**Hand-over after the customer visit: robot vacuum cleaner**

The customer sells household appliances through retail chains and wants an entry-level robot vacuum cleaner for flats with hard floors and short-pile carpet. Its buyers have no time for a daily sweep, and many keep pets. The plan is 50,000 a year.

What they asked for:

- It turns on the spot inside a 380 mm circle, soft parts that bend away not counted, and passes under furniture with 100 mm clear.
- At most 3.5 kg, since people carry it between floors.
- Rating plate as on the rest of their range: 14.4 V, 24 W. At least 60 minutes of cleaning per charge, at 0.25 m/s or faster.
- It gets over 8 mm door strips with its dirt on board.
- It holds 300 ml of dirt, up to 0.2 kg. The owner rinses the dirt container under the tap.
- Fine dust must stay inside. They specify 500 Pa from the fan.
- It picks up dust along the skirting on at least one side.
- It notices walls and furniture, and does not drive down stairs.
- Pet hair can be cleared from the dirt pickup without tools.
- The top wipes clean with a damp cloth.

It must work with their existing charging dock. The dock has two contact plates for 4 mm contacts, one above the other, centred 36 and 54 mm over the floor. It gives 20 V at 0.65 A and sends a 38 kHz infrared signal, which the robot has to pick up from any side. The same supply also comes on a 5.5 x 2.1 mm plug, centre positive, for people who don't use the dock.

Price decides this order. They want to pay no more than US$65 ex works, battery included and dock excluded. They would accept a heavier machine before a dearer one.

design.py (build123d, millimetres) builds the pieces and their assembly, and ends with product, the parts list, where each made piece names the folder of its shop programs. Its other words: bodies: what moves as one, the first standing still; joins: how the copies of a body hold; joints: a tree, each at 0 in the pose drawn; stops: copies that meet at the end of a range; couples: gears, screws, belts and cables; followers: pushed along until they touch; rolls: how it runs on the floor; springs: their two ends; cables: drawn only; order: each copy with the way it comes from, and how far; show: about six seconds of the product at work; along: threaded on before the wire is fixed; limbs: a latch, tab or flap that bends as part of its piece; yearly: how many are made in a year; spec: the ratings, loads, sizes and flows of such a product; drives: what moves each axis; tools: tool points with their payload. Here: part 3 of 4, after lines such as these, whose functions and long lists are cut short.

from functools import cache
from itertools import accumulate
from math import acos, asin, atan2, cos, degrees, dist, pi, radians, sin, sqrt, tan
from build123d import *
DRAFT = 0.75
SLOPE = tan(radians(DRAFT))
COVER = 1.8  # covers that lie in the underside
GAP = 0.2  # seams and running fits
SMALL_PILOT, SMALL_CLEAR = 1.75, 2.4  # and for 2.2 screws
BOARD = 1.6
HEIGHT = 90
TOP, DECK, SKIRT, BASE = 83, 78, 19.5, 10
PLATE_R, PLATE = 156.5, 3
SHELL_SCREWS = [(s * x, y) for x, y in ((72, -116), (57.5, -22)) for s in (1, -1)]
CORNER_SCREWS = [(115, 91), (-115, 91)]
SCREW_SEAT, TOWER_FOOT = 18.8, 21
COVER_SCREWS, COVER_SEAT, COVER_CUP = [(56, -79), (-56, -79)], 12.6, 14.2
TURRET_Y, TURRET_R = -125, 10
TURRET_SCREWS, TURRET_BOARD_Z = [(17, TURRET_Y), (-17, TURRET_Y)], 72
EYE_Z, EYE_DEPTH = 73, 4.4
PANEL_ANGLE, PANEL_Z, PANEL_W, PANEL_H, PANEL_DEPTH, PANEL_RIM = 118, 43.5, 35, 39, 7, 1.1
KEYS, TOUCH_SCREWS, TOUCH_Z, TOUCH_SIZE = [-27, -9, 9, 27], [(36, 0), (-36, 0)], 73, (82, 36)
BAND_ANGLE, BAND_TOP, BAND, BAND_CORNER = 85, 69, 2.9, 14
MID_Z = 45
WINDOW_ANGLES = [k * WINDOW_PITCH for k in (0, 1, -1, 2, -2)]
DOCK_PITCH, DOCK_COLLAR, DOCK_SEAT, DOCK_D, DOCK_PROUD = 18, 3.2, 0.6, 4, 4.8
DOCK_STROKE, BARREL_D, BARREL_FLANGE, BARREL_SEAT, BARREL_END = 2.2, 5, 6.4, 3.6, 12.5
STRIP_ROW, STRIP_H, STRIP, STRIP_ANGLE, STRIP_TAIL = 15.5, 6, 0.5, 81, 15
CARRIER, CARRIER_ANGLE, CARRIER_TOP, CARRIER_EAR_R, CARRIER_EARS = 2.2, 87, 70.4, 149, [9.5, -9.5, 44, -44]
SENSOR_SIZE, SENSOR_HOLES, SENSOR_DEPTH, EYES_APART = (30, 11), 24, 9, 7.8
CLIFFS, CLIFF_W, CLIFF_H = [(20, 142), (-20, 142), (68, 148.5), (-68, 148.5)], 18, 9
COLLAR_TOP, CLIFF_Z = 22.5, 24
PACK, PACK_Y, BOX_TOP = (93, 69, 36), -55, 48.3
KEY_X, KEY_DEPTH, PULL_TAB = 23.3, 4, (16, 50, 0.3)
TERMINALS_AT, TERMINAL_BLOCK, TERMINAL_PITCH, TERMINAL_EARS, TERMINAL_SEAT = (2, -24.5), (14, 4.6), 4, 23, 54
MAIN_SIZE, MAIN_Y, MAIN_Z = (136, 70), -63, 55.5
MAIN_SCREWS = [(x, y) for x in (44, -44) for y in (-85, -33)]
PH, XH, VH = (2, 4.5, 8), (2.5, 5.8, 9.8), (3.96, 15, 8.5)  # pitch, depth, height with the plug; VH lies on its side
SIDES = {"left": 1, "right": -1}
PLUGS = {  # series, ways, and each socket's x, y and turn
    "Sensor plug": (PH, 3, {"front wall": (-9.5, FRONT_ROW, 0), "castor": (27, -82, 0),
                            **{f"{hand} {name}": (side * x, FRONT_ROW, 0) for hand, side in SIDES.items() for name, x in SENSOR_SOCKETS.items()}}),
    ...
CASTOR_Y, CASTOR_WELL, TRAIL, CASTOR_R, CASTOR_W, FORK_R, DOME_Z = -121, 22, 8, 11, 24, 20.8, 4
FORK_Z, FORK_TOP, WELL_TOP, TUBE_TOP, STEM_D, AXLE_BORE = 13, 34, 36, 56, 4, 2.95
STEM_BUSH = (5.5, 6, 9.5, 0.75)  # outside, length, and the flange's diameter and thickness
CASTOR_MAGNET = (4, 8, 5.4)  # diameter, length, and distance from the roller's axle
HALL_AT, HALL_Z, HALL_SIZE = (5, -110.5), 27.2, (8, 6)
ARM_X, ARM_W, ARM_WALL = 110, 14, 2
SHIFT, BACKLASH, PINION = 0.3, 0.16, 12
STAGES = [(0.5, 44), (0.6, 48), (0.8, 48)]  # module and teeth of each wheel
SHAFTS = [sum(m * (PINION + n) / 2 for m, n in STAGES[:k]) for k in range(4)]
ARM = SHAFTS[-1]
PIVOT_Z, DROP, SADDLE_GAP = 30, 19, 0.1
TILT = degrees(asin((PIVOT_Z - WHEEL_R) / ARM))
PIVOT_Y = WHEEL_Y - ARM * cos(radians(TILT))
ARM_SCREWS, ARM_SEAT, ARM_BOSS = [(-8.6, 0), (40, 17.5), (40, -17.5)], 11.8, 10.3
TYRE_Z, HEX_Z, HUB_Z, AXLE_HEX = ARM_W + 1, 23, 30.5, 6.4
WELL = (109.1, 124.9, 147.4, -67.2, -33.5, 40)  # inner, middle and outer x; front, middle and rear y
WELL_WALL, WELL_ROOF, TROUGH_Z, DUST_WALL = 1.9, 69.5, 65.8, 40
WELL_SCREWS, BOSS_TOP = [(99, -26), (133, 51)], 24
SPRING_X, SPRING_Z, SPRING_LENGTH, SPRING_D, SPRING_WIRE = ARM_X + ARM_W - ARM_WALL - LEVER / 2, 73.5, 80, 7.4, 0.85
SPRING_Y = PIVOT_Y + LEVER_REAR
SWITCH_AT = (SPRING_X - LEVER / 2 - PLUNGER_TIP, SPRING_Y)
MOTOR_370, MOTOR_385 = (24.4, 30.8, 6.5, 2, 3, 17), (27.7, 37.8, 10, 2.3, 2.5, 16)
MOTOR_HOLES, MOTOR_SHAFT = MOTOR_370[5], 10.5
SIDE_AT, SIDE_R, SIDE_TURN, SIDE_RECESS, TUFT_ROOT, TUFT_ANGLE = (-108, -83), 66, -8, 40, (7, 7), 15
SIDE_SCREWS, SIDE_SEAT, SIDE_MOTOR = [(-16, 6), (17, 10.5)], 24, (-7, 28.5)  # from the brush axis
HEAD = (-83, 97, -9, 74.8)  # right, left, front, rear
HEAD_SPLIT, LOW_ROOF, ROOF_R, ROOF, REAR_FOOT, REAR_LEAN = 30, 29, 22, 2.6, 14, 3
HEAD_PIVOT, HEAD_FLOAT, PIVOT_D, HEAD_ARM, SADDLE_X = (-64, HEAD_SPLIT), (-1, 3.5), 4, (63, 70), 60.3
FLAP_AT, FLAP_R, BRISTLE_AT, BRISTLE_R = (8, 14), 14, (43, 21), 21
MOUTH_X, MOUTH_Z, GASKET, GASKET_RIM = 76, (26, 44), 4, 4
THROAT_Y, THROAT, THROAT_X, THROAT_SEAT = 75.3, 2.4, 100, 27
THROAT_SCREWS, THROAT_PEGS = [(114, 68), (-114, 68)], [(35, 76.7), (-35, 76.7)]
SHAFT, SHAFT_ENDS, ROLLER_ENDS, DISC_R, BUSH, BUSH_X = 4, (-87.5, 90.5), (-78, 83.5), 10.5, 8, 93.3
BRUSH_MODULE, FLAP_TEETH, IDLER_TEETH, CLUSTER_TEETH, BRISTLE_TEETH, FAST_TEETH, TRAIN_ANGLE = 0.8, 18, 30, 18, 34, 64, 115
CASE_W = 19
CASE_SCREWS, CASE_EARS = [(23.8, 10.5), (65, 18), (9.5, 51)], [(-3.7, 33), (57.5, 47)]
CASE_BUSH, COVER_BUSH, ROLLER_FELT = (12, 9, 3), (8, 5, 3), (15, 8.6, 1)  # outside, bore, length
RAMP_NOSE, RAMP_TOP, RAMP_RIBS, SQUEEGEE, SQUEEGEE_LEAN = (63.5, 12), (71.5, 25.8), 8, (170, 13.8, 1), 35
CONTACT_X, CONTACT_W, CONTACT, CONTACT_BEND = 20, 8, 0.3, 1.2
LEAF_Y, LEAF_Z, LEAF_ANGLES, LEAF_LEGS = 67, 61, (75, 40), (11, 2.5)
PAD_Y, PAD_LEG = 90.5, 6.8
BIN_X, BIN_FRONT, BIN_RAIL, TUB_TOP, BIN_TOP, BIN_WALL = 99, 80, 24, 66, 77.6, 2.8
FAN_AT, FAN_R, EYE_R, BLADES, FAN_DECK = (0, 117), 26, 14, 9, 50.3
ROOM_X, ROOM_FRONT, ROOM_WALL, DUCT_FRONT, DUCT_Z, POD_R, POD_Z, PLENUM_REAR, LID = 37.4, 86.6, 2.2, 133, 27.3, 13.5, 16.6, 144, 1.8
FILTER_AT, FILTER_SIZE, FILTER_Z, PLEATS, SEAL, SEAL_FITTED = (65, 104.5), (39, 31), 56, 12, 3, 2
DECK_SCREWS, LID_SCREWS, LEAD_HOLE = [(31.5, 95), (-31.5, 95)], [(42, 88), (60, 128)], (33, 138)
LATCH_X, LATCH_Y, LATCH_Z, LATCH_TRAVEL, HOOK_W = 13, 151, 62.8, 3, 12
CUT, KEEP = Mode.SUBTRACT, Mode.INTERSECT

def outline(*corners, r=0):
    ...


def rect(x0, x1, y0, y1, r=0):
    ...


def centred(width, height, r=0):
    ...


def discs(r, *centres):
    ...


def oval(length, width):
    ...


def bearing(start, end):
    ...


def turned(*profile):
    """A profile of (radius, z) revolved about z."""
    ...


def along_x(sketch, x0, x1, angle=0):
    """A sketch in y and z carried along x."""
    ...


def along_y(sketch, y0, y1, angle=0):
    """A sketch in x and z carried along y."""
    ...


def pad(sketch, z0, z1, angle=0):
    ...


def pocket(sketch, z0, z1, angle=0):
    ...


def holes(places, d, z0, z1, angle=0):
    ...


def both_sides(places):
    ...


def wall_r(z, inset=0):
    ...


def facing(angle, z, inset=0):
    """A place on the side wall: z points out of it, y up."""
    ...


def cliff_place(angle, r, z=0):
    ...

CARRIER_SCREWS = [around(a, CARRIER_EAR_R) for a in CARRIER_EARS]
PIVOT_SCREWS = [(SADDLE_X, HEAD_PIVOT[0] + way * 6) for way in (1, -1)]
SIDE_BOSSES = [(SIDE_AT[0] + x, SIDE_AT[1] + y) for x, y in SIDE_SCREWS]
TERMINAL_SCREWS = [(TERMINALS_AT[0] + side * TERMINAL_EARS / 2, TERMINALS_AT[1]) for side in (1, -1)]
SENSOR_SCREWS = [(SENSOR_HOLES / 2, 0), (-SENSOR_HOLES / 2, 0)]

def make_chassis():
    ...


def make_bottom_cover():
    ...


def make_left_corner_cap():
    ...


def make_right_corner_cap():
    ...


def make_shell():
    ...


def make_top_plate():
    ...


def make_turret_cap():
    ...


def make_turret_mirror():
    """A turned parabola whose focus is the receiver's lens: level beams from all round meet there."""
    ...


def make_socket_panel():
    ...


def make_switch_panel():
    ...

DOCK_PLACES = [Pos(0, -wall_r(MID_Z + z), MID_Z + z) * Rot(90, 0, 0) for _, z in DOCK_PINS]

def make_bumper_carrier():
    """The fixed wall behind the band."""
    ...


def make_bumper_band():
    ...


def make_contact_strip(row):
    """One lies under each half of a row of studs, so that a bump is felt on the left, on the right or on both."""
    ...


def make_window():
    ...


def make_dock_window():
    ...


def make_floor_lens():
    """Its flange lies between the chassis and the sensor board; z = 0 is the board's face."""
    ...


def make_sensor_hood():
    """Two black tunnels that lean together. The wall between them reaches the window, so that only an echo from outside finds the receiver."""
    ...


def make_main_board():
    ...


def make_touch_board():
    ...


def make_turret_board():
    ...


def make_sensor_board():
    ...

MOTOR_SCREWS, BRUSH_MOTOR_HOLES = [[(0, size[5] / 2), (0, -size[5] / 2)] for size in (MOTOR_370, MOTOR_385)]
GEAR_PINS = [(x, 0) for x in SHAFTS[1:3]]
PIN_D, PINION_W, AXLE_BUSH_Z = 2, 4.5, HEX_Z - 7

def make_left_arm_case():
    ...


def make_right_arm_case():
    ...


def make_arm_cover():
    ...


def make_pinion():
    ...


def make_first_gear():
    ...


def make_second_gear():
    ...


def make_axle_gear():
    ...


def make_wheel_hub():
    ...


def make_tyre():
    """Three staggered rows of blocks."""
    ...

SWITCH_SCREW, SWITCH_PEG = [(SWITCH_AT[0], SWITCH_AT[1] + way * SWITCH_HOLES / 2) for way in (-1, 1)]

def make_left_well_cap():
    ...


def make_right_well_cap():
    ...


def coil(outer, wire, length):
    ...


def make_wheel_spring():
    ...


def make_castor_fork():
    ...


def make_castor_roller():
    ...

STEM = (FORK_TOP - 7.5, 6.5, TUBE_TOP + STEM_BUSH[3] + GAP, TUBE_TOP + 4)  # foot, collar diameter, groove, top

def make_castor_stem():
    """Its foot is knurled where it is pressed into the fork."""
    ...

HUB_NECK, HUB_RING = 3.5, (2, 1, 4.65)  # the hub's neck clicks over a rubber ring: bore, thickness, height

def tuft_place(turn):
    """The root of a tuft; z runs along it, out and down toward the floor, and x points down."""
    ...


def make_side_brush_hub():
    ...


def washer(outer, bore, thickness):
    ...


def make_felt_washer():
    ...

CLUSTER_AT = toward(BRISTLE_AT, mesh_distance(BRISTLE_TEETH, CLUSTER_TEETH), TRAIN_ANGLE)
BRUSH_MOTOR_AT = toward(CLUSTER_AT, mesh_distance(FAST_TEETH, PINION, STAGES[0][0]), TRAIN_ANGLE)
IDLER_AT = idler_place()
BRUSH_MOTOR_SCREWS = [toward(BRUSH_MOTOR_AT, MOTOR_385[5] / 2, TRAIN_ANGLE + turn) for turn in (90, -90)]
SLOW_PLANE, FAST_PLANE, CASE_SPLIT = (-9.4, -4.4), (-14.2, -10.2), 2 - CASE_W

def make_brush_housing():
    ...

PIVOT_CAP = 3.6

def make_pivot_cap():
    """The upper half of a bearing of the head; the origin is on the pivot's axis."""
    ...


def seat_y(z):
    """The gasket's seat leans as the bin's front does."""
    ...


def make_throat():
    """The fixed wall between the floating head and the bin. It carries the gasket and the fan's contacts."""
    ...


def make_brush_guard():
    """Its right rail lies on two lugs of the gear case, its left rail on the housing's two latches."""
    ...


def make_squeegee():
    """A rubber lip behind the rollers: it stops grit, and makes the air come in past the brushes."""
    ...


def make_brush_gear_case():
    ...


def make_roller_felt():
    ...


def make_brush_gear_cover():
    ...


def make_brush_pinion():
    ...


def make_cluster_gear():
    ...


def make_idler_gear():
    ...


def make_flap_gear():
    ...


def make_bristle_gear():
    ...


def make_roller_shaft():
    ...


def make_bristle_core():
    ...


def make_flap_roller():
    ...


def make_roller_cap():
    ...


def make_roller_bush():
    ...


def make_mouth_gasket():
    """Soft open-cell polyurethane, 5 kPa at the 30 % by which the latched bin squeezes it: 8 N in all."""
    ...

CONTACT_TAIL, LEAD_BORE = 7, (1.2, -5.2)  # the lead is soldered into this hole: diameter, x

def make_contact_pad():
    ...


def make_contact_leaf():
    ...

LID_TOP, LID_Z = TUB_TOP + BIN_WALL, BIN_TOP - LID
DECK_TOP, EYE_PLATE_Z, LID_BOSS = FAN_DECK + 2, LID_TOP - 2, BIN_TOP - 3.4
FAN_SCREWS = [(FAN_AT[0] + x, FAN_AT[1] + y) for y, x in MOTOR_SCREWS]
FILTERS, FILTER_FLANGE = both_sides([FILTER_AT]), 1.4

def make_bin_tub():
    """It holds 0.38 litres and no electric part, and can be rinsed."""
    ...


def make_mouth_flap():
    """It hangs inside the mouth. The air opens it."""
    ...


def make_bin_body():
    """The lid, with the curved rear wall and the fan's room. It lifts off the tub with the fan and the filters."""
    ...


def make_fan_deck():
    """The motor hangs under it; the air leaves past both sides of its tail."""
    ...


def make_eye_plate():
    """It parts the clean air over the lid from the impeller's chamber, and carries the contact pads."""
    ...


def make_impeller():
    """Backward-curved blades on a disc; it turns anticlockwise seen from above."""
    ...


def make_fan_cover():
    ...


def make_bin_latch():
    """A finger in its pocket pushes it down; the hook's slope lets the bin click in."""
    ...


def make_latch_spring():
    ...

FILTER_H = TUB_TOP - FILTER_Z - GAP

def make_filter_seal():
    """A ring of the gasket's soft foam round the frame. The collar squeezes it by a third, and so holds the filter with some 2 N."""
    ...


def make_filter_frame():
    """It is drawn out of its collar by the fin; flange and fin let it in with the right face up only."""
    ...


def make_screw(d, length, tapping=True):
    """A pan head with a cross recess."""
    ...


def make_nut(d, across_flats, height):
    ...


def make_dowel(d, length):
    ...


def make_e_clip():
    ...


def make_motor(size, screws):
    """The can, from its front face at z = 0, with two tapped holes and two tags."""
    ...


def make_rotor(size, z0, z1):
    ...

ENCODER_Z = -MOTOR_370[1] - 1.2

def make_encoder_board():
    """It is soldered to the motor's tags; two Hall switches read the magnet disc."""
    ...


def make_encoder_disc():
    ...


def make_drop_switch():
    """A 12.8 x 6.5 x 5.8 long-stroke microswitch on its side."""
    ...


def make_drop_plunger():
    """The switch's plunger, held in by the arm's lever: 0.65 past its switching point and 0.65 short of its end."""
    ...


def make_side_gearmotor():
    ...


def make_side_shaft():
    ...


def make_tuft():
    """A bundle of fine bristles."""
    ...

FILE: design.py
def make_bristle_sleeve():
    """Two rows of tufts, each a turn and a half. Free, they are 0.5 longer than the floor lets them be"""
    z0, z1, count = ROLLER_ENDS[0] + 2.3, ROLLER_ENDS[1] - 0.3, 66
    tuft = along_x(centred(1.4, 1.6), 6.5, BRISTLE_R - 0.05, -2)
    with BuildPart() as sleeve:
        pad(discs(7.2), z0, z1)
        with Locations(*[Pos(0, 0, z0 + (z1 - z0) * (k + 0.5) / count) * Rot(0, 0, 180 * row + 540 * k / count) for k in range(count) for row in range(2)]):
            add(tuft)
        holes([(0, 0)], 11.1, z0, z1)
    return sleeve.part


def make_filter():
    """Its pleats give 50 cm2."""
    (width, depth), low, top = [size - 2.9 for size in FILTER_SIZE], FILTER_FLANGE, FILTER_H - 0.4
    pitch = width / (PLEATS + 0.5)
    with BuildPart() as media:
        pad(centred(width, depth), low, top)
        for face, root, count in ((top, low + 0.6, PLEATS - 1), (low, top - 0.6, PLEATS)):
            with GridLocations(pitch, 0, count, 1):
                add(along_y(outline((0.5 - pitch / 2, face), (0, root), (pitch / 2 - 0.5, face)), 0.6 - depth / 2, depth / 2 - 0.6), mode=CUT)
    return media.part


def make_battery():
    """Twelve cells, four by three, in a shrunk sleeve, with one deep groove for the key."""
    with BuildPart() as pack:
        with BuildSketch():
            with GridLocations((PACK[0] - 23) / 3, (PACK[1] - 23) / 2, 4, 3):
                Circle(11.49)
            RectangleRounded(PACK[0] - 3, PACK[1] - 3, 11)
            with Locations((KEY_X, -PACK[1] / 2)):
                Rectangle(4, 2 * KEY_DEPTH + 1, mode=CUT)
        extrude(amount=PACK[2])
        pocket(centred(PULL_TAB[0] + 2, PACK[1]), 0, 2 * PULL_TAB[2])
    return pack.part


def make_pull_tab():
    """A ribbon in the pack's underside, stuck on at its rear end; its free end is the grip."""
    with BuildPart() as tab:
        pad(centred(*PULL_TAB[:2], 3), PULL_TAB[2], 2 * PULL_TAB[2])
    return tab.part


TERMINAL_TOP = TERMINAL_SEAT + 3.5


def make_terminal_block():
    """Three sprung pins for plus, thermistor and minus; the pack presses them in by half of their 2 mm."""
    with BuildPart() as block:
        pad(centred(*TERMINAL_BLOCK), BOX_TOP + 0.5, TERMINAL_SEAT)
        pad(oval(TERMINAL_EARS + 5, TERMINAL_BLOCK[1]), TERMINAL_SEAT, TERMINAL_SEAT + 1.5)
        with GridLocations(TERMINAL_PITCH, 0, 3, 1):
            pad(discs(0.9), BASE + COVER + PACK[2], TERMINAL_TOP)
        holes(both_sides([(TERMINAL_EARS / 2, 0)]), SMALL_CLEAR, TERMINAL_SEAT, TERMINAL_TOP)
    return block.part


def make_plug(series, ways):
    """A JST header with its keyed plug in it. That of the VH series goes in from -y."""
    pitch, depth, height = series
    with BuildPart() as plug:
        if series == VH:
            pad(rect(-pitch * ways / 2, pitch * ways / 2, -depth, 1), 0, height - 1.5)
            pad(rect(-2.5, 2.5, 3 - depth, -4), height - 1.5, height)
        else:
            pad(centred(pitch * (ways + 1), depth), 0, height - 2)
            pad(centred(pitch * (ways + 0.6), depth - 1), height - 2, height)
            pad(rect(-1, 1, 0, depth / 2), height - 2, height - 0.6)
    return plug.part


PIN_STEM = (3, 6.5)  # diameter, and depth under the skin


def make_dock_barrel():
    """The barrel of a spring-loaded contact, with its solder tail. Its flange lies between carrier and window; z = 0 is the band's face."""
    r, bore, face, floor = BARREL_D / 2, PIN_STEM[0] / 2 + 0.03, -BAND - 0.1, -PIN_STEM[1] - DOCK_STROKE
    with BuildPart() as barrel:
        add(turned((0, -BARREL_END), (0.6, -BARREL_END), (0.6, 2 - BARREL_END), (r - 0.3, 2 - BARREL_END), (r, 2.3 - BARREL_END), (r, -BARREL_SEAT),
                   (BARREL_FLANGE / 2, -BARREL_SEAT), (BARREL_FLANGE / 2, face), (bore, face), (bore, floor), (0, floor)))
    return barrel.part


def make_dock_pin():
    """Its plunger, which a wall pushes in to 0.9 behind the tips of the studs."""
    with BuildPart() as pin:
        pad(discs(DOCK_D / 2), -DOCK_SEAT, DOCK_PROUD)
        fillet(pin.edges().sort_by(Axis.Z)[-1], 1.6)
        pad(discs(PIN_STEM[0] / 2), -PIN_STEM[1], -DOCK_SEAT)
    return pin.part


def make_stem_bush():
    outer, length, flange, thickness = STEM_BUSH
    with BuildPart() as bush:
        pad(discs(flange / 2), -thickness, 0)
        pad(discs(outer / 2), 0, length - thickness)
        holes([(0, 0)], STEM_D + 0.08, -thickness, length)
    return bush.part


def make_hub_ring():
    bore, thickness, _ = HUB_RING
    with BuildPart() as ring:
        with BuildSketch(Plane.XZ):
            with Locations(((bore + thickness) / 2, 0)):
                Circle(thickness / 2)
        revolve(axis=Axis.Z)
    return ring.part


def make_castor_sensor():
    """A Hall switch on a small board."""
    with BuildPart() as sensor:
        pad(centred(*HALL_SIZE), 0, 1.2)
        pad(rect(-1.5, 1.5, -2.3, -0.7), 1.2, 2.3)
    return sensor.part


def make_lamp():
    with BuildPart() as lamp:
        pad(discs(1.5), 0, 5.16)
        fillet(lamp.edges().sort_by(Axis.Z)[-1], 1.4)
        pad(discs(1.9), 0, 1)
        pad(centred(3, 0.5), -4, 0)
    return lamp.part


def make_charge_socket():
    with BuildPart() as socket:
        add(turned((0, -13), (3.25, -13), (3.25, -8), (4, -8), (4, 0), (5, 0), (5, 2), (2.85, 2), (2.85, -7), (1, -7), (1, 1), (0, 1)))
    return socket.part


def make_rocker_switch():
    with BuildPart() as switch:
        pad(centred(19, 12.7), -11, 0)
        pad(centred(21, 15), 0, 2)
        add(along_y(outline((-8.3, 2), (8.3, 2), (8.3, 5.1), (-8.3, 3)), -5, 5))
        with GridLocations(7, 0, 2, 1):
            pad(centred(0.8, 4.8), -17.1, -11)
    return switch.part


# Places

def meshed(turn, count, at, other, other_at):
    """How far a gear is turned so that its teeth lie between those of its mate."""
    line = bearing(at, other_at)
    return line + 180 - (0.5 - (line - turn) * count / 360) * 360 / other


def arm_place(side):
    return Plane((side * ARM_X, PIVOT_Y, PIVOT_Z), x_dir=(0, cos(radians(TILT)), -sin(radians(TILT))), z_dir=(side, 0, 0)).location


def spot(place, *point):
    return tuple((place * Pos(*point)).position)


def heading(place, *way):
    return tuple(Vector(spot(place, *way)) - place.position)


def at_z(places, z, frame=Location(), under=False):
    """Screws or pins at a height; under: they go in from below."""
    return [frame * Pos(*p, z) * Rot(180 * under, 0, 0) for p in places]


ARMS = [arm_place(side) for side in SIDES.values()]
ARM_TURNS = [0]
for stage, (_, count) in enumerate(STAGES):
    ARM_TURNS.append(meshed(ARM_TURNS[-1], PINION, (SHAFTS[stage], 0), count, (SHAFTS[stage + 1], 0)) % (360 / count))
ARM_SHAFTS = [[arm * Pos(x, 0) * Rot(0, 0, turn) for arm in ARMS] for x, turn in zip(SHAFTS, ARM_TURNS)]
TYRES = [arm * Pos(ARM, 0) * Rot(0, 0, TILT * side - 90 * side) for arm, side in zip(ARMS, SIDES.values())]
ENCODERS = [ARMS[0], ARMS[1] * Rot(0, 0, 180)]
DROP_SWITCHES = [Plane((side * SWITCH_AT[0], SWITCH_AT[1], WELL_ROOF + 2.9), x_dir=(0, -1, 0), z_dir=(0, 0, side)).location for side in SIDES.values()]

CASE = Pos(HEAD[0], 0, 0) * Plane.YZ.location
BRISTLE_TURN = 0
CLUSTER_TURN = meshed(BRISTLE_TURN, BRISTLE_TEETH, BRISTLE_AT, CLUSTER_TEETH, CLUSTER_AT)
IDLER_TURN = meshed(CLUSTER_TURN, CLUSTER_TEETH, CLUSTER_AT, IDLER_TEETH, IDLER_AT)
FLAP_TURN = meshed(IDLER_TURN, IDLER_TEETH, IDLER_AT, FLAP_TEETH, FLAP_AT)
PINION_TURN = meshed(CLUSTER_TURN, FAST_TEETH, CLUSTER_AT, PINION, BRUSH_MOTOR_AT)
BRISTLE, FLAP = [Plane.YZ.location * Pos(*at) * Rot(0, 0, turn) for at, turn in ((BRISTLE_AT, BRISTLE_TURN), (FLAP_AT, FLAP_TURN))]
BRUSH_MOTOR = CASE * Pos(*BRUSH_MOTOR_AT) * Rot(0, 0, TRAIN_ANGLE) * Rot(0, 180, 0)
SQUEEGEE_PLACE = Pos((HEAD[0] + HEAD[1]) / 2 - 0.3, *RAMP_NOSE) * Rot(SQUEEGEE_LEAN - 90, 0, 0) * Rot(0, 180, 0)
FAN_MOTOR = Pos(*FAN_AT, FAN_DECK) * Rot(0, 0, 90)
FLAP_PLACE = Pos(0, BIN_FRONT + BIN_WALL + (TUB_TOP - MOUTH_Z[1]) * SLOPE, MOUTH_Z[1]) * Rot(DRAFT - 90, 0, 0)
SIDE_BRUSH = Pos(*SIDE_AT) * Rot(0, 0, SIDE_TURN)
CASTOR = Pos(0, CASTOR_Y)
CASTOR_AXLE = Pos(0, CASTOR_Y + TRAIL, CASTOR_R) * Rot(0, 90, 0)

WINDOWS = [facing(a, MID_Z) for a in WINDOW_ANGLES]
# A sensor board's parts face along its z: out of a window, or down at the floor.
SENSORS = [w * Pos(0, 0, -SENSOR_DEPTH - BOARD) for w in WINDOWS] + [cliff_place(*c, CLIFF_Z + BOARD) * Rot(180, 0, 0) for c in CLIFFS]
STRIP_PLACES = [Rot(0, 0, side * (STRIP_ANGLE / 2 + 0.2)) for side in SIDES.values()]
EYE = Pos(0, 1.03 - wall_r(EYE_Z, EYE_DEPTH), EYE_Z) * Rot(90, 0, 0)
SWITCH_PANEL, SOCKET_PANEL = facing(PANEL_ANGLE, PANEL_Z), facing(-PANEL_ANGLE, PANEL_Z)
ROCKER, JACK = SWITCH_PANEL * Pos(0, 0, -PANEL_DEPTH) * Rot(0, 0, 90), SOCKET_PANEL * Pos(0, 0, -PANEL_DEPTH)
LEAVES = [Pos(x, y, LEAF_Z) * Rot(0, 0, 90) for x, y in both_sides([(CONTACT_X, LEAF_Y)])]
PADS = [Pos(x, y, LID_TOP) * Rot(0, 0, -90) for x, y in both_sides([(CONTACT_X, PAD_Y)])]


def socket_place(x, y, turn):
    return Pos(x, y, MAIN_Z + BOARD) * Rot(0, 0, turn)


def plugs(piece):
    series, ways, places = PLUGS[piece]
    shape = make_plug(series, ways)
    return [socket_place(*at) * shape for at in places.values()]


# Harness

RED, BLACK_LEAD, YELLOW, GREY = "red rubber", "black rubber", "yellow rubber", "grey rubber"
PACK_D, POWER_D, THIN_D, RIBBON_PITCH = 1.6, 1.2, 0.8, 0.85  # 18, 22 and 26 AWG, with thin walls
HIGH, LOW = 72.5, 60  # heights of the runs: over the plugs, and under the boards in the shell
AHEAD, BEHIND = MAIN_Y - MAIN_SIZE[1] / 2 - 5, MAIN_Y + MAIN_SIZE[1] / 2 + 5  # risers at the main board's edges
TOUCH_PADS, TURRET_PADS = {"main": (24, -12), "turret": (14, -12)}, (10, 5.5)


def rounded(corners, r):
    """Points and directions along a run whose corners are rounded."""
    points = [Vector(c) for c in corners]
    ways = [(b - a).normalized() for a, b in zip(points, points[1:])]
    run = [(points[0], ways[0])]
    for corner, a, b in zip(points[1:], ways, ways[1:]):
        half = radians(a.get_angle(b)) / 2
        crown = corner + (b - a).normalized() * r * (1 / cos(half) - 1)
        run += [(corner - a * r * tan(half), a), (crown, (a + b).normalized()), (corner + b * r * tan(half), b)]
    return run + [(points[-1], ways[-1])]


def cable(d, finish, run, body, end):
    on = [body] * (len(run) - 1) + [end or body]
    return {"d": d, "finish": finish, "through": [[b, [round(v, 2) for v in p], [round(v, 3) for v in w]] for b, (p, w) in zip(on, run)]}


def lead(d, finish, *corners, body="frame", end=None):
    return cable(d, finish, rounded(corners, 3.5 * d), body, end)


def ribbon(cores, *corners, across=(1, 0, 0), end=None, twist=0):
    """Thin cores side by side, the first red and the last black. A twist along its length brings them to their lands in order."""
    reach = (cores - 1) / 2 * RIBBON_PITCH
    run, sides = rounded(corners, 3.3 * THIN_D + reach), [Vector(across)]
    for (_, a), (_, b) in zip(run, run[1:]):
        sides += [sides[-1] - (a + b) * sides[-1].dot(b) / (1 + a.dot(b))]
    lengths = list(accumulate([(b - a).length for (a, _), (b, _) in zip(run, run[1:])], initial=0))
    sides = [side.rotate(Axis((0, 0, 0), way), twist * length / lengths[-1]) for side, (_, way), length in zip(sides, run, lengths)]
    finishes = [RED, *[YELLOW, GREY, GREY, YELLOW][:cores - 2], BLACK_LEAD]
    return [cable(THIN_D, finish, [(p + side * (k * RIBBON_PITCH - reach), way) for (p, way), side in zip(run, sides)], "frame", end) for k, finish in enumerate(finishes)]


def plug(socket, offset, z=HIGH):
    """Where a lead leaves its plug, and the corner above it; for a plug on its side, the corner before it."""
    series, place = next((series, socket_place(*places[socket])) for series, _, places in PLUGS.values() if socket in places)
    if series == VH:
        return spot(place, offset, -VH[1], 3.5), spot(place, offset, -VH[1] - 10 - offset / 1.5, 3.5)
    start = spot(place, offset, 0, series[2])
    return start, (*start[:2], z)


def down(socket, offset, y, z, top=HIGH):
    """Out of a plug and down past the main board's edge."""
    start, over = plug(socket, offset, top)
    return start, over, (over[0], y, top), (over[0], y, z)


def onto(place, *point, reach=6):
    """The last corner and the end of a lead that meets a part from behind."""
    return spot(place, *point[:2], point[2] - reach), spot(place, *point)


def level(point, z):
    return (point[0], point[1], z)

def harness():
    pair, leads = ((1, RED), (-1, BLACK_LEAD)), []
    for k, finish in enumerate((RED, YELLOW, BLACK_LEAD), -1):
        start, turn = plug("battery", k * VH[0])
        tag = (TERMINALS_AT[0] + k * TERMINAL_PITCH, TERMINALS_AT[1] + 0.9, TERMINAL_TOP - 1)
        turn = (turn[0], turn[1] - k * 5.3, turn[2])
        leads += [lead(PACK_D, finish, start, turn, (tag[0], turn[1], tag[2]), tag)]
    for k, (pole, finish) in enumerate(pair):
        pin, lane, z = 1.25 * pole, WELL[0] - 4.2, LOW + 4 + 2 * pole
        # main switch and charge socket: a loop that lets the shell be lifted, then along the wheel wells; red joins pin 1 to the socket's centre pin
        loop = lambda side, y=-22 + 1.5 * pole: [(side * 80, y, z), (side * 80, y, 42), (side * 94, y, 42), (side * 94, y, z), (side * lane, y + 10, z), (side * lane, 48, z)]
        leads += [lead(PACK_D, finish, *plug("switch", -pole * VH[0] / 2), *loop(1), *onto(ROCKER, 3.5 * pole, 0, -17.1, reach=8 + 2 * pole))]
        leads += [lead(POWER_D, (BLACK_LEAD, RED)[k], *plug("jack", 2 * pin), (-76, -36 + 2 * pin, HIGH), *loop(-1), *onto(JACK, 0, 2 * pole, -13, reach=8 - 2 * pole))]
        # dock pins
        tail, side = [spot(DOCK_PLACES[k], x, 0, 1 - BARREL_END) for x in (0.6, 7.5)]
        riser = [level(side, 52)] if k else []
        leads += [lead(POWER_D, finish, *down("dock", -2 * pin, AHEAD, 52 if k else side[2]), *riser, side, tail)]
        # side brush motor; roller motor, whose leads swing with the head
        tag = (SIDE_AT[0] + 16.5 + MOTOR_370[1], SIDE_AT[1] + SIDE_MOTOR[0], SIDE_MOTOR[1] + pole * MOTOR_HOLES / 2)
        start, over = plug("side brush", pin)
        x, low = -MAIN_SIZE[0] / 2 - 5, 49 + pin
        leads += [lead(POWER_D, finish, start, over, (x, *over[1:]), (x, over[1], low), (tag[0] + 6.5 - pin, over[1], low), (tag[0] + 6.5 - pin, *tag[1:]), tag)]
        tag = spot(BRUSH_MOTOR, *BRUSH_MOTOR_HOLES[k], -MOTOR_385[1] - 1.2)
        run = down("rollers", pin, BEHIND, tag[2] + 1.5)
        leads += [lead(POWER_D, finish, *run, (run[0][0], *tag[1:]), tag, end="head")]
        # fan: to the leaves, and in the lid from the pads down through the eye plate and the duct to the motor
        tail, (start, over) = spot(LEAVES[k], LEAD_BORE[1], 0, CONTACT), plug("fan", pin)
        leads += [lead(POWER_D, finish, start, over, (over[0], BEHIND - 3, HIGH), (over[0], -14, 66), (over[0], 48, 66), level(tail, 66), tail)]
        tail, tag = spot(PADS[k], LEAD_BORE[1], 0, CONTACT), (pole * (MOTOR_HOLES / 2 + 0.25), FAN_AT[1] + 1, FAN_DECK - MOTOR_370[1] - 0.8)
        hole, neck, high = (pole * LEAD_HOLE[0], LEAD_HOLE[1]), (pole * 3.5, DUCT_FRONT + 2), LID_TOP + 5
        leads += [lead(POWER_D, finish, tail, level(tail, high), (hole[0], 104, high), level(hole, high), level(hole, DUCT_Z + 5), level(neck, DUCT_Z + 5),
                       level(neck, tag[2]), tag, body="lid")]
        # docking lamp, with a fold that lets the shell be lifted; red joins pin 1 to the anode
        behind, leg = onto(EYE, -pin, 0, -4, reach=5)
        start, over = plug("lamp", -pole, 69.5)
        fold = [(over[0], y, z) for y, z in ((-60, 69.5), (-60, 75.5), (AHEAD - 4, 75.5), (AHEAD - 4, 65))]
        leads += [lead(THIN_D, finish, start, over, *fold, level(behind, 65), behind, leg)]
    for k, (hand, side) in enumerate(SIDES.items()):
        # wheel motor with its encoder; drop switch; bump strips
        socket, rise = [spot(ENCODERS[k], 0, y, ENCODER_Z - 3.6) for y in (12.5, 70 - PIVOT_Z)]
        start, over = plug(f"{hand} wheel", 0, 70)
        twist = (2 * bearing(over, rise) + 90 - 90 * side) % 360  # the cores meet both encoders' sockets in the same order
        leads += ribbon(5, start, over, rise, socket, across=(0, 1, 0), end=f"{hand} arm", twist=twist)
        for pole, finish in pair:
            behind, tag = [spot(DROP_SWITCHES[k], -5 * pole, y, 0) for y in (-11, -4.5)]
            start, over = plug(f"{hand} drop", pole, tag[2])
            leads += [lead(THIN_D, finish, start, over, (side * 86, *over[1:]), behind, tag)]
            behind, tail = onto(WINDOWS[0], side * STRIP_TAIL, pole * STRIP_ROW, -BAND - 0.72, reach=9.5)
            z = behind[2] if pole > 0 else 53
            riser = [] if pole > 0 else [level(behind, z)]
            leads += ribbon(2, *down(f"{hand} bump", 2 * side * pole, AHEAD, z), (behind[0], -132, z), *riser, behind, tail)
        # wall and floor sensors
        near, far, inner, outer = [onto(SENSORS[n + k], 0, 0, 0, reach=reach) for n, reach in ((1, 5.5), (3, 5.5), (5, 30), (7, 8))]
        leads += ribbon(3, *plug(f"{hand} inner floor", 0), level(inner[0], HIGH), inner[1])
        leads += ribbon(3, *plug(f"{hand} near wall", 0), (side * 62, -104, HIGH), (side * 81, -108, LOW), level(near[0], 54), *near)
        leads += ribbon(3, *plug(f"{hand} far wall", 0, 74), (side * 75, -97, 74), (side * 116, -86, LOW), (side * 131, -73, LOW - 2), level(far[0], LOW - 2), *far, twist=180 * side)
        leads += ribbon(3, *plug(f"{hand} outer floor", 0, 69.2), (side * 80, -93, 66), (side * 114, -82, 52), (side * 131, -73, 35), *outer, twist=180 * side)
    run = down("front wall", 0, AHEAD, 55)
    leads += ribbon(3, *run, (run[0][0], -141, 55), *onto(SENSORS[0], 0, 0, 0, reach=8))
    # the castor's Hall switch
    land = (HALL_AT[0], HALL_AT[1] + 1.7, HALL_Z + 1.2)
    leads += ribbon(3, *down("castor", 0, AHEAD, 46, 70.2), level(land, 46), land)
    # touch board, with a loop that lets the shell be lifted, and on from it to the turret
    main, turret = [(*p, TOUCH_Z - BOARD) for p in TOUCH_PADS.values()]
    end, (start, over) = (TURRET_PADS[0], TURRET_Y + TURRET_PADS[1], TURRET_BOARD_Z - BOARD), plug("top", 0, 70.2)
    leads += ribbon(6, start, over, (over[0], BEHIND, over[2]), (over[0], 4, LOW - 4), (main[0], 36, LOW - 4), (main[0], 36, LOW + 6), level(main, LOW + 6), main)
    leads += ribbon(3, turret, level(turret, LOW + 6), (turret[0], BEHIND, LOW + 6), (turret[0], -45, 75.5), (15, AHEAD - 5, 75.5), (15, AHEAD - 5, LOW + 4), level(end, LOW + 4), end)
    return leads


if __name__ == "__main__":
    screw_9, screw_8, screw_13 = make_screw(2.9, 9.5), make_screw(2.9, 8), make_screw(2.9, 13)
    small_6, small_9, small_13 = make_screw(2.2, 6.5), make_screw(2.2, 9.5), make_screw(2.2, 13)
    motor_screw, brush_screw = make_screw(3, 5, False), make_screw(2.5, 5, False)
    motor_370 = make_motor(MOTOR_370, MOTOR_SCREWS)
    window, lens, sensor_board, sensor_hood = make_window(), make_floor_lens(), make_sensor_board(), make_sensor_hood()
    dock_pin, dock_barrel, upper_strip, lower_strip = make_dock_pin(), make_dock_barrel(), make_contact_strip(STRIP_ROW), make_contact_strip(-STRIP_ROW)
    arm_cover, pinion, first_gear, second_gear, axle_gear = make_arm_cover(), make_pinion(), make_first_gear(), make_second_gear(), make_axle_gear()
    hub, tyre, wheel_spring, drop_switch, drop_plunger = make_wheel_hub(), make_tyre(), make_wheel_spring(), make_drop_switch(), make_drop_plunger()
    wheel_rotor, encoder_board, encoder_disc = make_rotor(MOTOR_370, ENCODER_Z - 5, MOTOR_SHAFT), make_encoder_board(), make_encoder_disc()
    arm_pin, case_pin, axle_bush, electrode = make_dowel(PIN_D, ARM_W), make_dowel(PIN_D, 18), coil(11, 1.5, 6), coil(10, 0.5, DECK - TOUCH_Z)
    shaft, roller_cap, roller_bush, tuft = make_roller_shaft(), make_roller_cap(), make_roller_bush(), make_tuft()
    stem_bush, case_bush, cover_bush, roller_felt, pivot_cap = make_stem_bush(), washer(*CASE_BUSH), washer(*COVER_BUSH), make_roller_felt(), make_pivot_cap()
    leaf, contact_pad, filter_frame, filter_seal, filter_pad = make_contact_leaf(), make_contact_pad(), make_filter_frame(), make_filter_seal(), make_filter()

    assembly = Compound(children=[
        Location() * make_chassis(),  # Chassis-1
        Location() * make_bottom_cover(),  # Bottom cover-1
        *[p * screw_9 for p in at_z(COVER_SCREWS, COVER_SEAT, under=True)],  # Cover screw
        Location() * make_left_corner_cap(),  # Left corner cap-1
        Location() * make_right_corner_cap(),  # Right corner cap-1
        *[p * screw_13 for p in at_z(CORNER_SCREWS, SCREW_SEAT - COVER, under=True)],  # Corner screw
        Pos(0, PACK_Y, BASE + COVER) * make_battery(),  # Battery-1
        Pos(0, PACK_Y, BASE + COVER) * make_pull_tab(),  # Pull tab-1
        Pos(*TERMINALS_AT) * make_terminal_block(),  # Terminal block-1
        *[p * small_6 for p in at_z(TERMINAL_SCREWS, TERMINAL_SEAT + 1.5)],  # Terminal screw
        Pos(0, MAIN_Y, MAIN_Z) * make_main_board(),  # Main board-1
        *[p * screw_8 for p in at_z(MAIN_SCREWS, MAIN_Z + BOARD)],  # Board screw
        *plugs("Sensor plug"),  # Sensor plug
        *plugs("Bump plug"),  # Bump plug
        *plugs("Wheel plug"),  # Wheel plug
        *plugs("Small plug"),  # Small plug
        *plugs("Signal plug"),  # Signal plug
        *plugs("Power plug"),  # Power plug
        *plugs("Charge plug"),  # Charge plug
        *plugs("Battery plug"),  # Battery plug
        *plugs("Switch plug"),  # Switch plug

        Location() * make_shell(),  # Shell-1
        *[p * screw_9 for p in at_z(SHELL_SCREWS, SCREW_SEAT, under=True)],  # Shell screw
        Pos(0, 0, TOP - PLATE) * make_top_plate(),  # Top plate-1
        Pos(0, TURRET_Y, DECK) * make_turret_cap(),  # Turret cap-1
        Pos(0, TURRET_Y, HEIGHT - 1.5) * make_turret_mirror(),  # Turret mirror-1
        Pos(0, TURRET_Y, TURRET_BOARD_Z - BOARD) * make_turret_board(),  # Turret board-1
        Pos(0, 0, TOUCH_Z - BOARD) * make_touch_board(),  # Touch board-1
        *[Pos(x, 0, TOUCH_Z) * electrode for x in KEYS],  # Touch electrode
        *[p * small_6 for p in at_z(TURRET_SCREWS, TURRET_BOARD_Z - BOARD, under=True) + at_z(TOUCH_SCREWS, TOUCH_Z - BOARD, under=True)],  # Deck screw
        EYE * make_lamp(),  # Docking lamp-1
        SOCKET_PANEL * make_socket_panel(),  # Socket panel-1
        JACK * make_charge_socket(),  # Charge socket-1
        JACK * Pos(0, 0, -6) * make_nut(8, 13, 4),  # Socket nut-1
        SWITCH_PANEL * make_switch_panel(),  # Switch panel-1
        ROCKER * make_rocker_switch(),  # Power switch-1

        Location() * make_bumper_carrier(),  # Bumper carrier-1
        *[p * screw_9 for p in at_z(CARRIER_SCREWS, CARRIER_TOP)],  # Carrier screw
        *[p * upper_strip for p in STRIP_PLACES],  # Upper bump strip
        *[p * lower_strip for p in STRIP_PLACES],  # Lower bump strip
        Location() * make_bumper_band(),  # Bumper band-1
        WINDOWS[0] * make_dock_window(),  # Dock window-1
        *[w * window for w in WINDOWS[1:]],  # Window
        *[p * dock_barrel for p in DOCK_PLACES],  # Dock pin barrel
        *[p * dock_pin for p in DOCK_PLACES],  # Dock pin
        *[s * sensor_board for s in SENSORS],  # Sensor board
        *[s * Pos(0, 0, BOARD) * sensor_hood for s in SENSORS],  # Sensor hood
        *[p * small_6 for s in SENSORS for p in at_z(SENSOR_SCREWS, 0, s, under=True)],  # Sensor screw
        *[cliff_place(*c, CLIFF_Z) * lens for c in CLIFFS],  # Floor lens

        ARMS[0] * make_left_arm_case(),  # Left arm case-1
        ARMS[1] * make_right_arm_case(),  # Right arm case-1
        *[a * arm_cover for a in ARMS],  # Arm cover
        *[p * small_6 for a in ARMS for p in at_z(ARM_SCREWS, ARM_SEAT, a)],  # Arm screw
        *[p * arm_pin for a in ARMS for p in at_z(GEAR_PINS, 0, a)],  # Arm pin
        *[a * Pos(ARM, 0, AXLE_BUSH_Z) * axle_bush for a in ARMS],  # Axle bush
        *[a * motor_370 for a in ARMS],  # Wheel motor
        *[a * wheel_rotor for a in ARMS],  # Wheel rotor
        *[p * motor_screw for a in ARMS for p in at_z(MOTOR_SCREWS, ARM_WALL, a)],  # Wheel motor screw
        *[e * encoder_board for e in ENCODERS],  # Encoder board
        *[a * encoder_disc for a in ARMS],  # Encoder disc
        *[a * Pos(0, 0, 2.4) * pinion for a in ARMS],  # Pinion
        *[p * first_gear for p in ARM_SHAFTS[1]],  # First gear
        *[p * second_gear for p in ARM_SHAFTS[2]],  # Second gear
        *[p * axle_gear for p in ARM_SHAFTS[3]],  # Axle gear
        *[p * hub for p in ARM_SHAFTS[3]],  # Wheel hub
        *[p * tyre for p in TYRES],  # Tyre
        *[p * Pos(0, 0, HUB_Z + 2) * screw_9 for p in ARM_SHAFTS[3]],  # Wheel screw
        Location() * make_left_well_cap(),  # Left well cap-1
        Location() * make_right_well_cap(),  # Right well cap-1
        *[p * screw_9 for p in at_z(both_sides(WELL_SCREWS), BOSS_TOP + 2)],  # Well screw
        *[Pos(side * SPRING_X, SPRING_Y, SPRING_Z) * Rot(-90, 0, 0) * wheel_spring for side in SIDES.values()],  # Wheel spring
        *[p * drop_switch for p in DROP_SWITCHES],  # Drop switch
        *[p * drop_plunger for p in DROP_SWITCHES],  # Drop switch plunger
        *[p * small_13 for p in at_z(both_sides([SWITCH_SCREW]), WELL_ROOF + 5.8)],  # Switch screw

        *[CASTOR * p * stem_bush for p in (Pos(0, 0, WELL_TOP), Pos(0, 0, TUBE_TOP) * Rot(180, 0, 0))],  # Stem bush
        CASTOR * make_castor_fork(),  # Castor fork-1
        CASTOR * make_castor_stem(),  # Castor stem-1
        CASTOR * Pos(0, 0, STEM[2]) * make_e_clip(),  # Castor clip-1
        CASTOR_AXLE * Pos(0, 0, -16) * make_dowel(3, 32),  # Castor axle-1
        CASTOR_AXLE * make_castor_roller(),  # Castor roller-1
        CASTOR_AXLE * Pos(-CASTOR_MAGNET[2], 0, 0.8) * make_dowel(*CASTOR_MAGNET[:2]),  # Castor magnet-1
        Pos(*HALL_AT, HALL_Z) * make_castor_sensor(),  # Castor sensor-1

        Pos(*SIDE_AT) * make_side_gearmotor(),  # Side motor-1
        SIDE_BRUSH * make_side_shaft(),  # Side motor shaft-1
        *[p * screw_9 for p in at_z(SIDE_BOSSES, SIDE_SEAT + 2)],  # Side motor screw
        Pos(*SIDE_AT, BASE - 0.4) * make_felt_washer(),  # Felt washer-1
        SIDE_BRUSH * make_side_brush_hub(),  # Side brush hub-1
        *[SIDE_BRUSH * tuft_place(90 * k) * tuft for k in range(4)],  # Tuft
        SIDE_BRUSH * Pos(0, 0, HUB_RING[2]) * make_hub_ring(),  # Side brush ring-1

        Location() * make_brush_housing(),  # Brush housing-1
        *[Pos(side * SADDLE_X, *HEAD_PIVOT) * pivot_cap for side in SIDES.values()],  # Pivot cap
        *[p * small_9 for p in at_z(both_sides(PIVOT_SCREWS), HEAD_SPLIT + PIVOT_CAP)],  # Pivot screw
        Location() * make_brush_guard(),  # Brush guard-1
        SQUEEGEE_PLACE * make_squeegee(),  # Squeegee-1
        CASE * make_brush_gear_case(),  # Brush gear case-1
        *[p * screw_9 for p in at_z(CASE_EARS, -2, CASE, under=True)],  # Case screw
        *[p * roller_felt for p in at_z([BRISTLE_AT, FLAP_AT], -ROLLER_FELT[2], CASE)],  # Roller felt
        *[p * case_bush for p in at_z([BRISTLE_AT, FLAP_AT], -ROLLER_FELT[2] - CASE_BUSH[2], CASE)],  # Case bush
        CASE * make_brush_gear_cover(),  # Brush gear cover-1
        *[p * cover_bush for p in at_z([BRISTLE_AT, FLAP_AT], -CASE_W, CASE)],  # Cover bush
        *[p * small_9 for p in at_z(CASE_SCREWS, -CASE_W, CASE, under=True)],  # Gear cover screw
        *[p * case_pin for p in at_z([CLUSTER_AT, IDLER_AT], -18, CASE)],  # Case pin
        BRUSH_MOTOR * make_motor(MOTOR_385, BRUSH_MOTOR_HOLES),  # Brush motor-1
        BRUSH_MOTOR * make_rotor(MOTOR_385, -MOTOR_385[1] - 1, 14.5),  # Brush rotor-1
        *[p * brush_screw for p in at_z(BRUSH_MOTOR_SCREWS, -2, CASE, under=True)],  # Brush motor screw
        CASE * Pos(*BRUSH_MOTOR_AT, FAST_PLANE[1] + GAP - PINION_W) * Rot(0, 0, PINION_TURN) * make_brush_pinion(),  # Brush pinion-1
        CASE * Pos(*CLUSTER_AT) * Rot(0, 0, CLUSTER_TURN) * make_cluster_gear(),  # Cluster gear-1
        CASE * Pos(*IDLER_AT) * Rot(0, 0, IDLER_TURN) * make_idler_gear(),  # Idler gear-1
        BRISTLE * Pos(0, 0, HEAD[0]) * make_bristle_gear(),  # Bristle gear-1
        FLAP * Pos(0, 0, HEAD[0]) * make_flap_gear(),  # Flap gear-1
        *[p * shaft for p in (BRISTLE, FLAP)],  # Roller shaft
        BRISTLE * make_bristle_core(),  # Bristle core-1
        BRISTLE * make_bristle_sleeve(),  # Bristle sleeve-1
        FLAP * make_flap_roller(),  # Flap roller-1
        *[p * roller_cap for p in (BRISTLE, FLAP)],  # Roller cap
        *[Plane.YZ.location * Pos(*at) * roller_bush for at in (BRISTLE_AT, FLAP_AT)],  # Roller bush
        Location() * make_throat(),  # Throat-1
        *[p * screw_9 for p in at_z(THROAT_SCREWS, THROAT_SEAT + 2)],  # Throat screw
        Pos(0, seat_y(sum(MOUTH_Z) / 2), sum(MOUTH_Z) / 2) * Rot(DRAFT - 90, 0, 0) * make_mouth_gasket(),  # Mouth gasket-1
        *[p * leaf for p in LEAVES],  # Contact leaf
        *[p * Pos(0, 0, CONTACT) * small_6 for p in LEAVES],  # Leaf screw

        Location() * make_bin_tub(),  # Bin tub-1
        FLAP_PLACE * make_mouth_flap(),  # Mouth flap-1
        Location() * make_bin_body(),  # Bin body-1
        *[p * filter_frame for p in at_z(FILTERS, FILTER_Z)],  # Filter frame
        *[p * filter_seal for p in at_z(FILTERS, FILTER_Z + FILTER_FLANGE)],  # Filter seal
        *[p * filter_pad for p in at_z(FILTERS, FILTER_Z)],  # Filter
        Location() * make_fan_deck(),  # Fan deck-1
        FAN_MOTOR * motor_370,  # Fan motor-1
        FAN_MOTOR * make_rotor(MOTOR_370, -MOTOR_370[1] + 6, MOTOR_SHAFT),  # Fan rotor-1
        *[p * motor_screw for p in at_z(FAN_SCREWS, DECK_TOP)],  # Fan motor screw
        Pos(*FAN_AT) * make_impeller(),  # Impeller-1
        Location() * make_eye_plate(),  # Eye plate-1
        *[p * small_9 for p in at_z(DECK_SCREWS, DECK_TOP + 1.6)],  # Fan deck screw
        *[p * contact_pad for p in PADS],  # Contact pad
        *[p * Pos(0, 0, CONTACT) * small_6 for p in PADS],  # Pad screw
        Location() * make_fan_cover(),  # Fan cover-1
        *[p * small_6 for p in at_z(both_sides(LID_SCREWS), LID_BOSS + 1.4)],  # Fan cover screw
        Location() * make_bin_latch(),  # Bin latch-1
        Pos(0, LATCH_Y, DECK_TOP) * make_latch_spring(),  # Latch spring-1
    ])


# The product

BLACK, DARK_RED, WHITE = "#3a3a3d plastic", "#2b161b plastic", "#e9e6dc plastic"
UP, DOWN, LEFT, RIGHT, REAR, FRONT = (0, 0, 1), (0, 0, -1), (1, 0, 0), (-1, 0, 0), (0, 1, 0), (0, -1, 0)


def copies(name, first=1, last=None):
    return [f"{name}-{k}" for k in range(first, (last or first) + 1)]


def made(material, finish, *names, **more):
    return {n: {"folder": n.lower().replace(" ", "_"), "material": material, "finish": finish, **more} for n in names}


def bought(what, *names, **more):
    return {n: {"bought": what, **more} for n in names}


def motor(what, can, rotor, grams, size=MOTOR_370):
    d, apart = size[4:]
    threads = [{"male": False, "d": d, "pitch": {2.5: 0.45, 3: 0.5}[d], "from": [0, y, 0], "to": [0, y, -4]} for y in (apart / 2, -apart / 2)]
    return {**bought(what, can, finish="zinc steel", material="steel DC01", grams=grams, threads=threads),
            **bought(what, rotor, finish="steel", material="steel C45")}


def put(names, way=None, travel=40, **more):
    return {"put": [names] if isinstance(names, str) else names, **({"from": list(way), "travel": travel} if way else {}), **more}


def group(name, *steps):
    return {"group": name, "steps": list(steps)}


def hinge(name, on, at, axis=LEFT, **more):
    return {"name": name, "type": "hinge", "on": on, "moves": name, "at": list(at), "axis": list(axis), **more}


def slide(name, on, at, axis, travel, **more):
    return {"name": name, "type": "slide", "on": on, "moves": name, "at": list(at), "axis": list(axis), "range": [0, travel], **more}


def gearing(follows, drive, ratio, *between):
    return {"follows": follows, "drive": drive, "ratio": -ratio, "between": list(between)}


SERIES = {PH: ("PH", 2), XH: ("XH", 3), VH: ("VH", 10)}  # name and amperes
ALL_PLUGS = [c for piece, (_, _, places) in PLUGS.items() for c in copies(piece, 1, len(places))]
pieces = {
    **made("ABS", BLACK, "Chassis", "Bottom cover", "Shell", "Bumper carrier", "Brush housing"),
    **made("ABS", BLACK, "Left corner cap", "Right corner cap", "Socket panel", "Switch panel", "Wheel hub", "Left well cap", "Right well cap",
           "Side brush hub", "Brush guard", "Bristle core", "Bin body", "Fan deck", "Eye plate", "Fan cover", "Impeller", "Throat", "Sensor hood"),
    **made("ABS", "#8d8e90 plastic", "Filter frame"),
    **made("ABS", "chrome", "Turret mirror"),
    **made("acrylic", "#77787e plastic", "Top plate"),
    **made("PC", "#16060a plastic", "Turret cap"),
    **made("PC", DARK_RED, "Window", "Dock window"),
    **made("PC", "clear", "Floor lens"),
    **made("PC", "clear grey", "Bin tub"),
    **made("PA6-GF30", BLACK, "Left arm case", "Right arm case", "Arm cover", "Brush gear case", "Brush gear cover"),
    **made("PA6", WHITE, "First gear", "Axle gear", "Cluster gear", "Flap gear"),
    **made("PA6", BLACK, "Castor fork", "Roller bush", "Pivot cap"),
    **made("acetal (POM)", WHITE, "Pinion", "Brush pinion", "Second gear", "Idler gear", "Bristle gear"),
    **made("acetal (POM)", "#262628 plastic", "Castor roller", "Roller cap", "Bin latch"),
    **made("rubber EPDM", "#363739 rubber", "Bumper band", "Squeegee", "Mouth flap"),
    **made("rubber NR", "#2c2c2e rubber", "Tyre"),
    **made("TPE", "#2c2c2e rubber", "Flap roller"),
    **made("foam", "#202020 foam", "Mouth gasket", "Filter seal"),
    **made("felt", "#8a8a8a felt", "Felt washer", "Roller felt"),
    **made("cold-heading steel C10C", "zinc steel", "Castor stem"),
    **made("stainless steel 304", "stainless steel", "Roller shaft"),
    **made("spring steel", "blackened steel", "Wheel spring", "Latch spring"),
    **made("phosphor bronze", "nickel", "Contact pad"),
    **made("phosphor bronze", "nickel", "Contact leaf", flexible=True),
    **made("FR4", "green", "Main board", "Touch board", "Turret board", "Sensor board"),

    **bought("TAPPING 2.9x9.5", "Cover screw", "Shell screw", "Carrier screw", "Wheel screw", "Well screw", "Throat screw", "Case screw", "Side motor screw"),
    **bought("TAPPING 2.9x13", "Corner screw"),
    **bought("TAPPING 2.9x8", "Board screw"),
    **bought("TAPPING 2.2x6.5", "Deck screw", "Sensor screw", "Arm screw", "Leaf screw", "Pad screw", "Fan cover screw", "Terminal screw"),
    **bought("TAPPING 2.2x9.5", "Gear cover screw", "Fan deck screw", "Pivot screw"),
    **bought("TAPPING 2.2x13", "Switch screw"),
    # The machine screws are bought with a nylon locking patch
    **bought("ISO7045 M3x5", "Wheel motor screw", "Fan motor screw"),
    **bought("ISO7045 M2.5x5", "Brush motor screw"),
    **bought("ISO4035 M8x1", "Socket nut"),
    **bought("gear pin 2 x 14, ground, knurled at one end", "Arm pin", finish="steel", material="steel C45"),
    **bought("gear pin 2 x 18, ground, knurled at one end", "Case pin", finish="steel", material="steel C45"),
    **bought("axle pin 3 x 32, ground, knurled at one end", "Castor axle", finish="steel", material="steel C45"),
    **bought("DIN6799 3.2", "Castor clip"),
    **bought("neodymium magnet 4 x 8, magnetised across", "Castor magnet", finish="nickel", material="steel C45", grams=0.8),
    **bought("Hall switch on a board 8 x 6, 3.3 V", "Castor sensor", finish="green", material="FR4", grams=0.2),
    **bought("JACK 5.5x2.1", "Charge socket"),
    **bought("SWITCH rocker", "Power switch"),
    **bought("LED 3", "Docking lamp", finish="#2a2a35 plastic"),
    **motor("DC motor 370, 12 V 5000 rpm 2 W, knurled shaft, rear shaft", "Wheel motor", "Wheel rotor", 54),
    **motor("DC motor 385, 14.4 V 8400 rpm 7 W, knurled shaft", "Brush motor", "Brush rotor", 84, MOTOR_385),
    **motor("DC motor 370, 14.4 V 12000 rpm 8 W, knurled shaft", "Fan motor", "Fan rotor", 56),
    **bought("worm gear motor 370, 12 V 200 rpm 1.5 W, 40:1, grooved shaft with O-ring 2 x 1", "Side motor", finish="#58595c plastic", material="steel DC01", grams=98),
    **bought("worm gear motor 370, 12 V 200 rpm 1.5 W, 40:1, grooved shaft with O-ring 2 x 1", "Side motor shaft", finish="steel", material="steel C45"),
    **bought("worm gear motor 370, 12 V 200 rpm 1.5 W, 40:1, grooved shaft with O-ring 2 x 1", "Side brush ring", finish="#202020 rubber", material="rubber EPDM",
             flexible=True),
    **bought("Hall encoder board for a 370 motor, 3.3 V", "Encoder board", finish="green", material="FR4", grams=3),
    **bought("encoder magnet disc 12 x 3, 12 poles", "Encoder disc", finish="#222222 plastic", material="ferrite", grams=1.3),
    **bought("long-stroke microswitch 12.8 x 6.5, 2 mm travel, 30 V 0.1 A", "Drop switch", finish="#1c1c1c plastic", material="PBT-GF30", grams=0.7),
    **bought("long-stroke microswitch 12.8 x 6.5, 2 mm travel, 30 V 0.1 A", "Drop switch plunger", finish=WHITE, material="PBT-GF30"),
    **bought("sintered bronze bush 8 x 11 x 6", "Axle bush", finish="bronze", material="sintered bronze", grams=1.8),
    **bought("sintered bronze bush 9 x 12 x 3, oiled", "Case bush", finish="bronze", material="sintered bronze", grams=1),
    **bought("sintered bronze bush 5 x 8 x 3, oiled", "Cover bush", finish="bronze", material="sintered bronze", grams=0.6),
    **bought("flanged plain bush 4 x 5.5 x 6, acetal", "Stem bush", finish=WHITE, material="acetal (POM)", grams=0.15),
    **bought("spring-loaded contact 4 mm, 2.2 mm stroke, 1.5 N, 3 A", "Dock pin barrel", finish="nickel", material="brass C260", grams=1.1),
    **bought("spring-loaded contact 4 mm, 2.2 mm stroke, 1.5 N, 3 A", "Dock pin", finish="nickel", material="brass C260"),
    **bought("self-adhesive PET pull tab 16 x 50", "Pull tab", finish="#d8d8d0 plastic", material="PET", grams=0.3, flexible=True),
    **bought("NiMH battery pack 14.4 V 2200 mAh with thermistor and thermal fuse", "Battery", finish="#2d6fb8 plastic", material="PVC", grams=550),
    **bought("spring-pin battery connector, 3 poles, 24 V 10 A", "Terminal block", finish="#1c1c1c plastic", material="PBT-GF30", grams=1.8),
    **bought("membrane switch strip 6 x 220, 24 V 50 mA", "Upper bump strip", "Lower bump strip", finish="#d8d8d0 plastic", material="PET", grams=1),
    **bought("touch key spring electrode 10 x 5", "Touch electrode", finish="nickel", material="stainless steel 304", grams=0.3),

    **{piece: {"bought": f"JST {SERIES[series][0]} {ways}-way header with plug, {SERIES[series][1]} A", "finish": WHITE, "material": "PA6"}
       for piece, (series, ways, _) in PLUGS.items()},
    **bought("nylon bristle tuft 3 x 59", "Tuft", finish="#bdbdbd plastic", material="PA6", grams=0.4),
    **bought("tufted nylon brush tube 11 x 43 x 159", "Bristle sleeve", finish="#242426 plastic", material="PA6", grams=19),
    **bought("pleated filter pack 36 x 28 x 8", "Filter", finish="#f2f2ee paper", material="felt", grams=1.5),
}

bodies = {
    "frame": ["Chassis-1"],
    "castor": ["Castor fork-1", "Castor stem-1", "Castor clip-1", "Castor axle-1"],
    "castor roller": ["Castor roller-1", "Castor magnet-1"],
    "side brush": ["Side motor shaft-1", "Side brush hub-1", "Side brush ring-1", *copies("Tuft", 1, 4)],
    "head": ["Brush housing-1", "Brush guard-1", "Squeegee-1", "Brush gear case-1", "Brush gear cover-1", "Brush motor-1", *copies("Gear cover screw", 1, 3),
             *[c for n in ("Case screw", "Case pin", "Case bush", "Cover bush", "Roller felt", "Roller bush", "Brush motor screw") for c in copies(n, 1, 2)]],
    "bristle roller": ["Bristle gear-1", "Roller shaft-1", "Bristle core-1", "Bristle sleeve-1", "Roller cap-1"],
    "flap roller": ["Flap gear-1", "Roller shaft-2", "Flap roller-1", "Roller cap-2"],
    "cluster": ["Cluster gear-1"],
    "idler": ["Idler gear-1"],
    "brush rotor": ["Brush rotor-1", "Brush pinion-1"],
    "bin": ["Bin tub-1", "Mouth flap-1"],
    "lid": ["Bin body-1", "Fan deck-1", "Fan motor-1", "Eye plate-1", "Fan cover-1", "Latch spring-1", *copies("Fan cover screw", 1, 4),
            *[c for n in ("Filter frame", "Filter seal", "Filter", "Contact pad", "Pad screw", "Fan deck screw", "Fan motor screw") for c in copies(n, 1, 2)]],
    "fan": ["Fan rotor-1", "Impeller-1"],
    "latch": ["Bin latch-1"],
    "upper dock pin": ["Dock pin-1"],
    "lower dock pin": ["Dock pin-2"],
}
joins = [
    *[[c, "Shell-1", "glue"] for c in ("Top plate-1", "Turret cap-1", "Docking lamp-1", "Socket panel-1", "Switch panel-1")],
    ["Turret mirror-1", "Turret cap-1", "glue"], ["Power switch-1", "Switch panel-1", "snap"],
    *[[c, "Touch board-1", "solder"] for c in copies("Touch electrode", 1, len(KEYS))],
    *[[c, "Main board-1", "solder"] for c in ALL_PLUGS], ["Pull tab-1", "Battery-1", "glue"],
    *[[c, "Bumper carrier-1", "glue"] for c in [*copies("Upper bump strip", 1, 2), *copies("Lower bump strip", 1, 2), "Bumper band-1", "Dock window-1", *copies("Window", 1, 4)]],
    *[[f"Sensor hood-{n}", f"Sensor board-{n}", "press"] for n in range(1, len(SENSORS) + 1)],
    *[join for n in (1, 2) for join in (
        [f"Dock pin barrel-{n}", "Bumper carrier-1", "glue"], [f"Stem bush-{n}", "Chassis-1", "press"],
        [f"Case bush-{n}", "Brush gear case-1", "press"], [f"Cover bush-{n}", "Brush gear cover-1", "press"], [f"Roller felt-{n}", "Brush gear case-1", "glue"],
        [f"Filter-{n}", f"Filter frame-{n}", "glue"], [f"Filter seal-{n}", f"Filter frame-{n}", "glue"], [f"Filter seal-{n}", "Bin body-1", "press"])],
    ["Castor stem-1", "Castor fork-1", "press"], ["Castor axle-1", "Castor fork-1", "press"],
    ["Castor magnet-1", "Castor roller-1", "press"], ["Castor sensor-1", "Chassis-1", "glue"],
    ["Side brush ring-1", "Side motor shaft-1", "snap"], ["Side brush hub-1", "Side brush ring-1", "snap"],
    *[[c, "Side brush hub-1", "glue"] for c in copies("Tuft", 1, 4)], ["Felt washer-1", "Bottom cover-1", "glue"],
    ["Case pin-1", "Brush gear case-1", "press"], ["Case pin-2", "Brush gear case-1", "press"], ["Brush pinion-1", "Brush rotor-1", "press"],
    ["Bristle core-1", "Roller shaft-1", "overmould"], ["Flap roller-1", "Roller shaft-2", "overmould"], ["Bristle sleeve-1", "Bristle core-1", "glue"],
    ["Roller cap-1", "Roller shaft-1", "press"], ["Roller cap-2", "Roller shaft-2", "press"],
    ["Mouth gasket-1", "Throat-1", "glue"], ["Brush guard-1", "Brush housing-1", "snap"], ["Squeegee-1", "Brush guard-1", "glue"],
    ["Impeller-1", "Fan rotor-1", "press"], ["Mouth flap-1", "Bin tub-1", "glue"],
]
BIN_OUT, LID_OFF = 85, 55
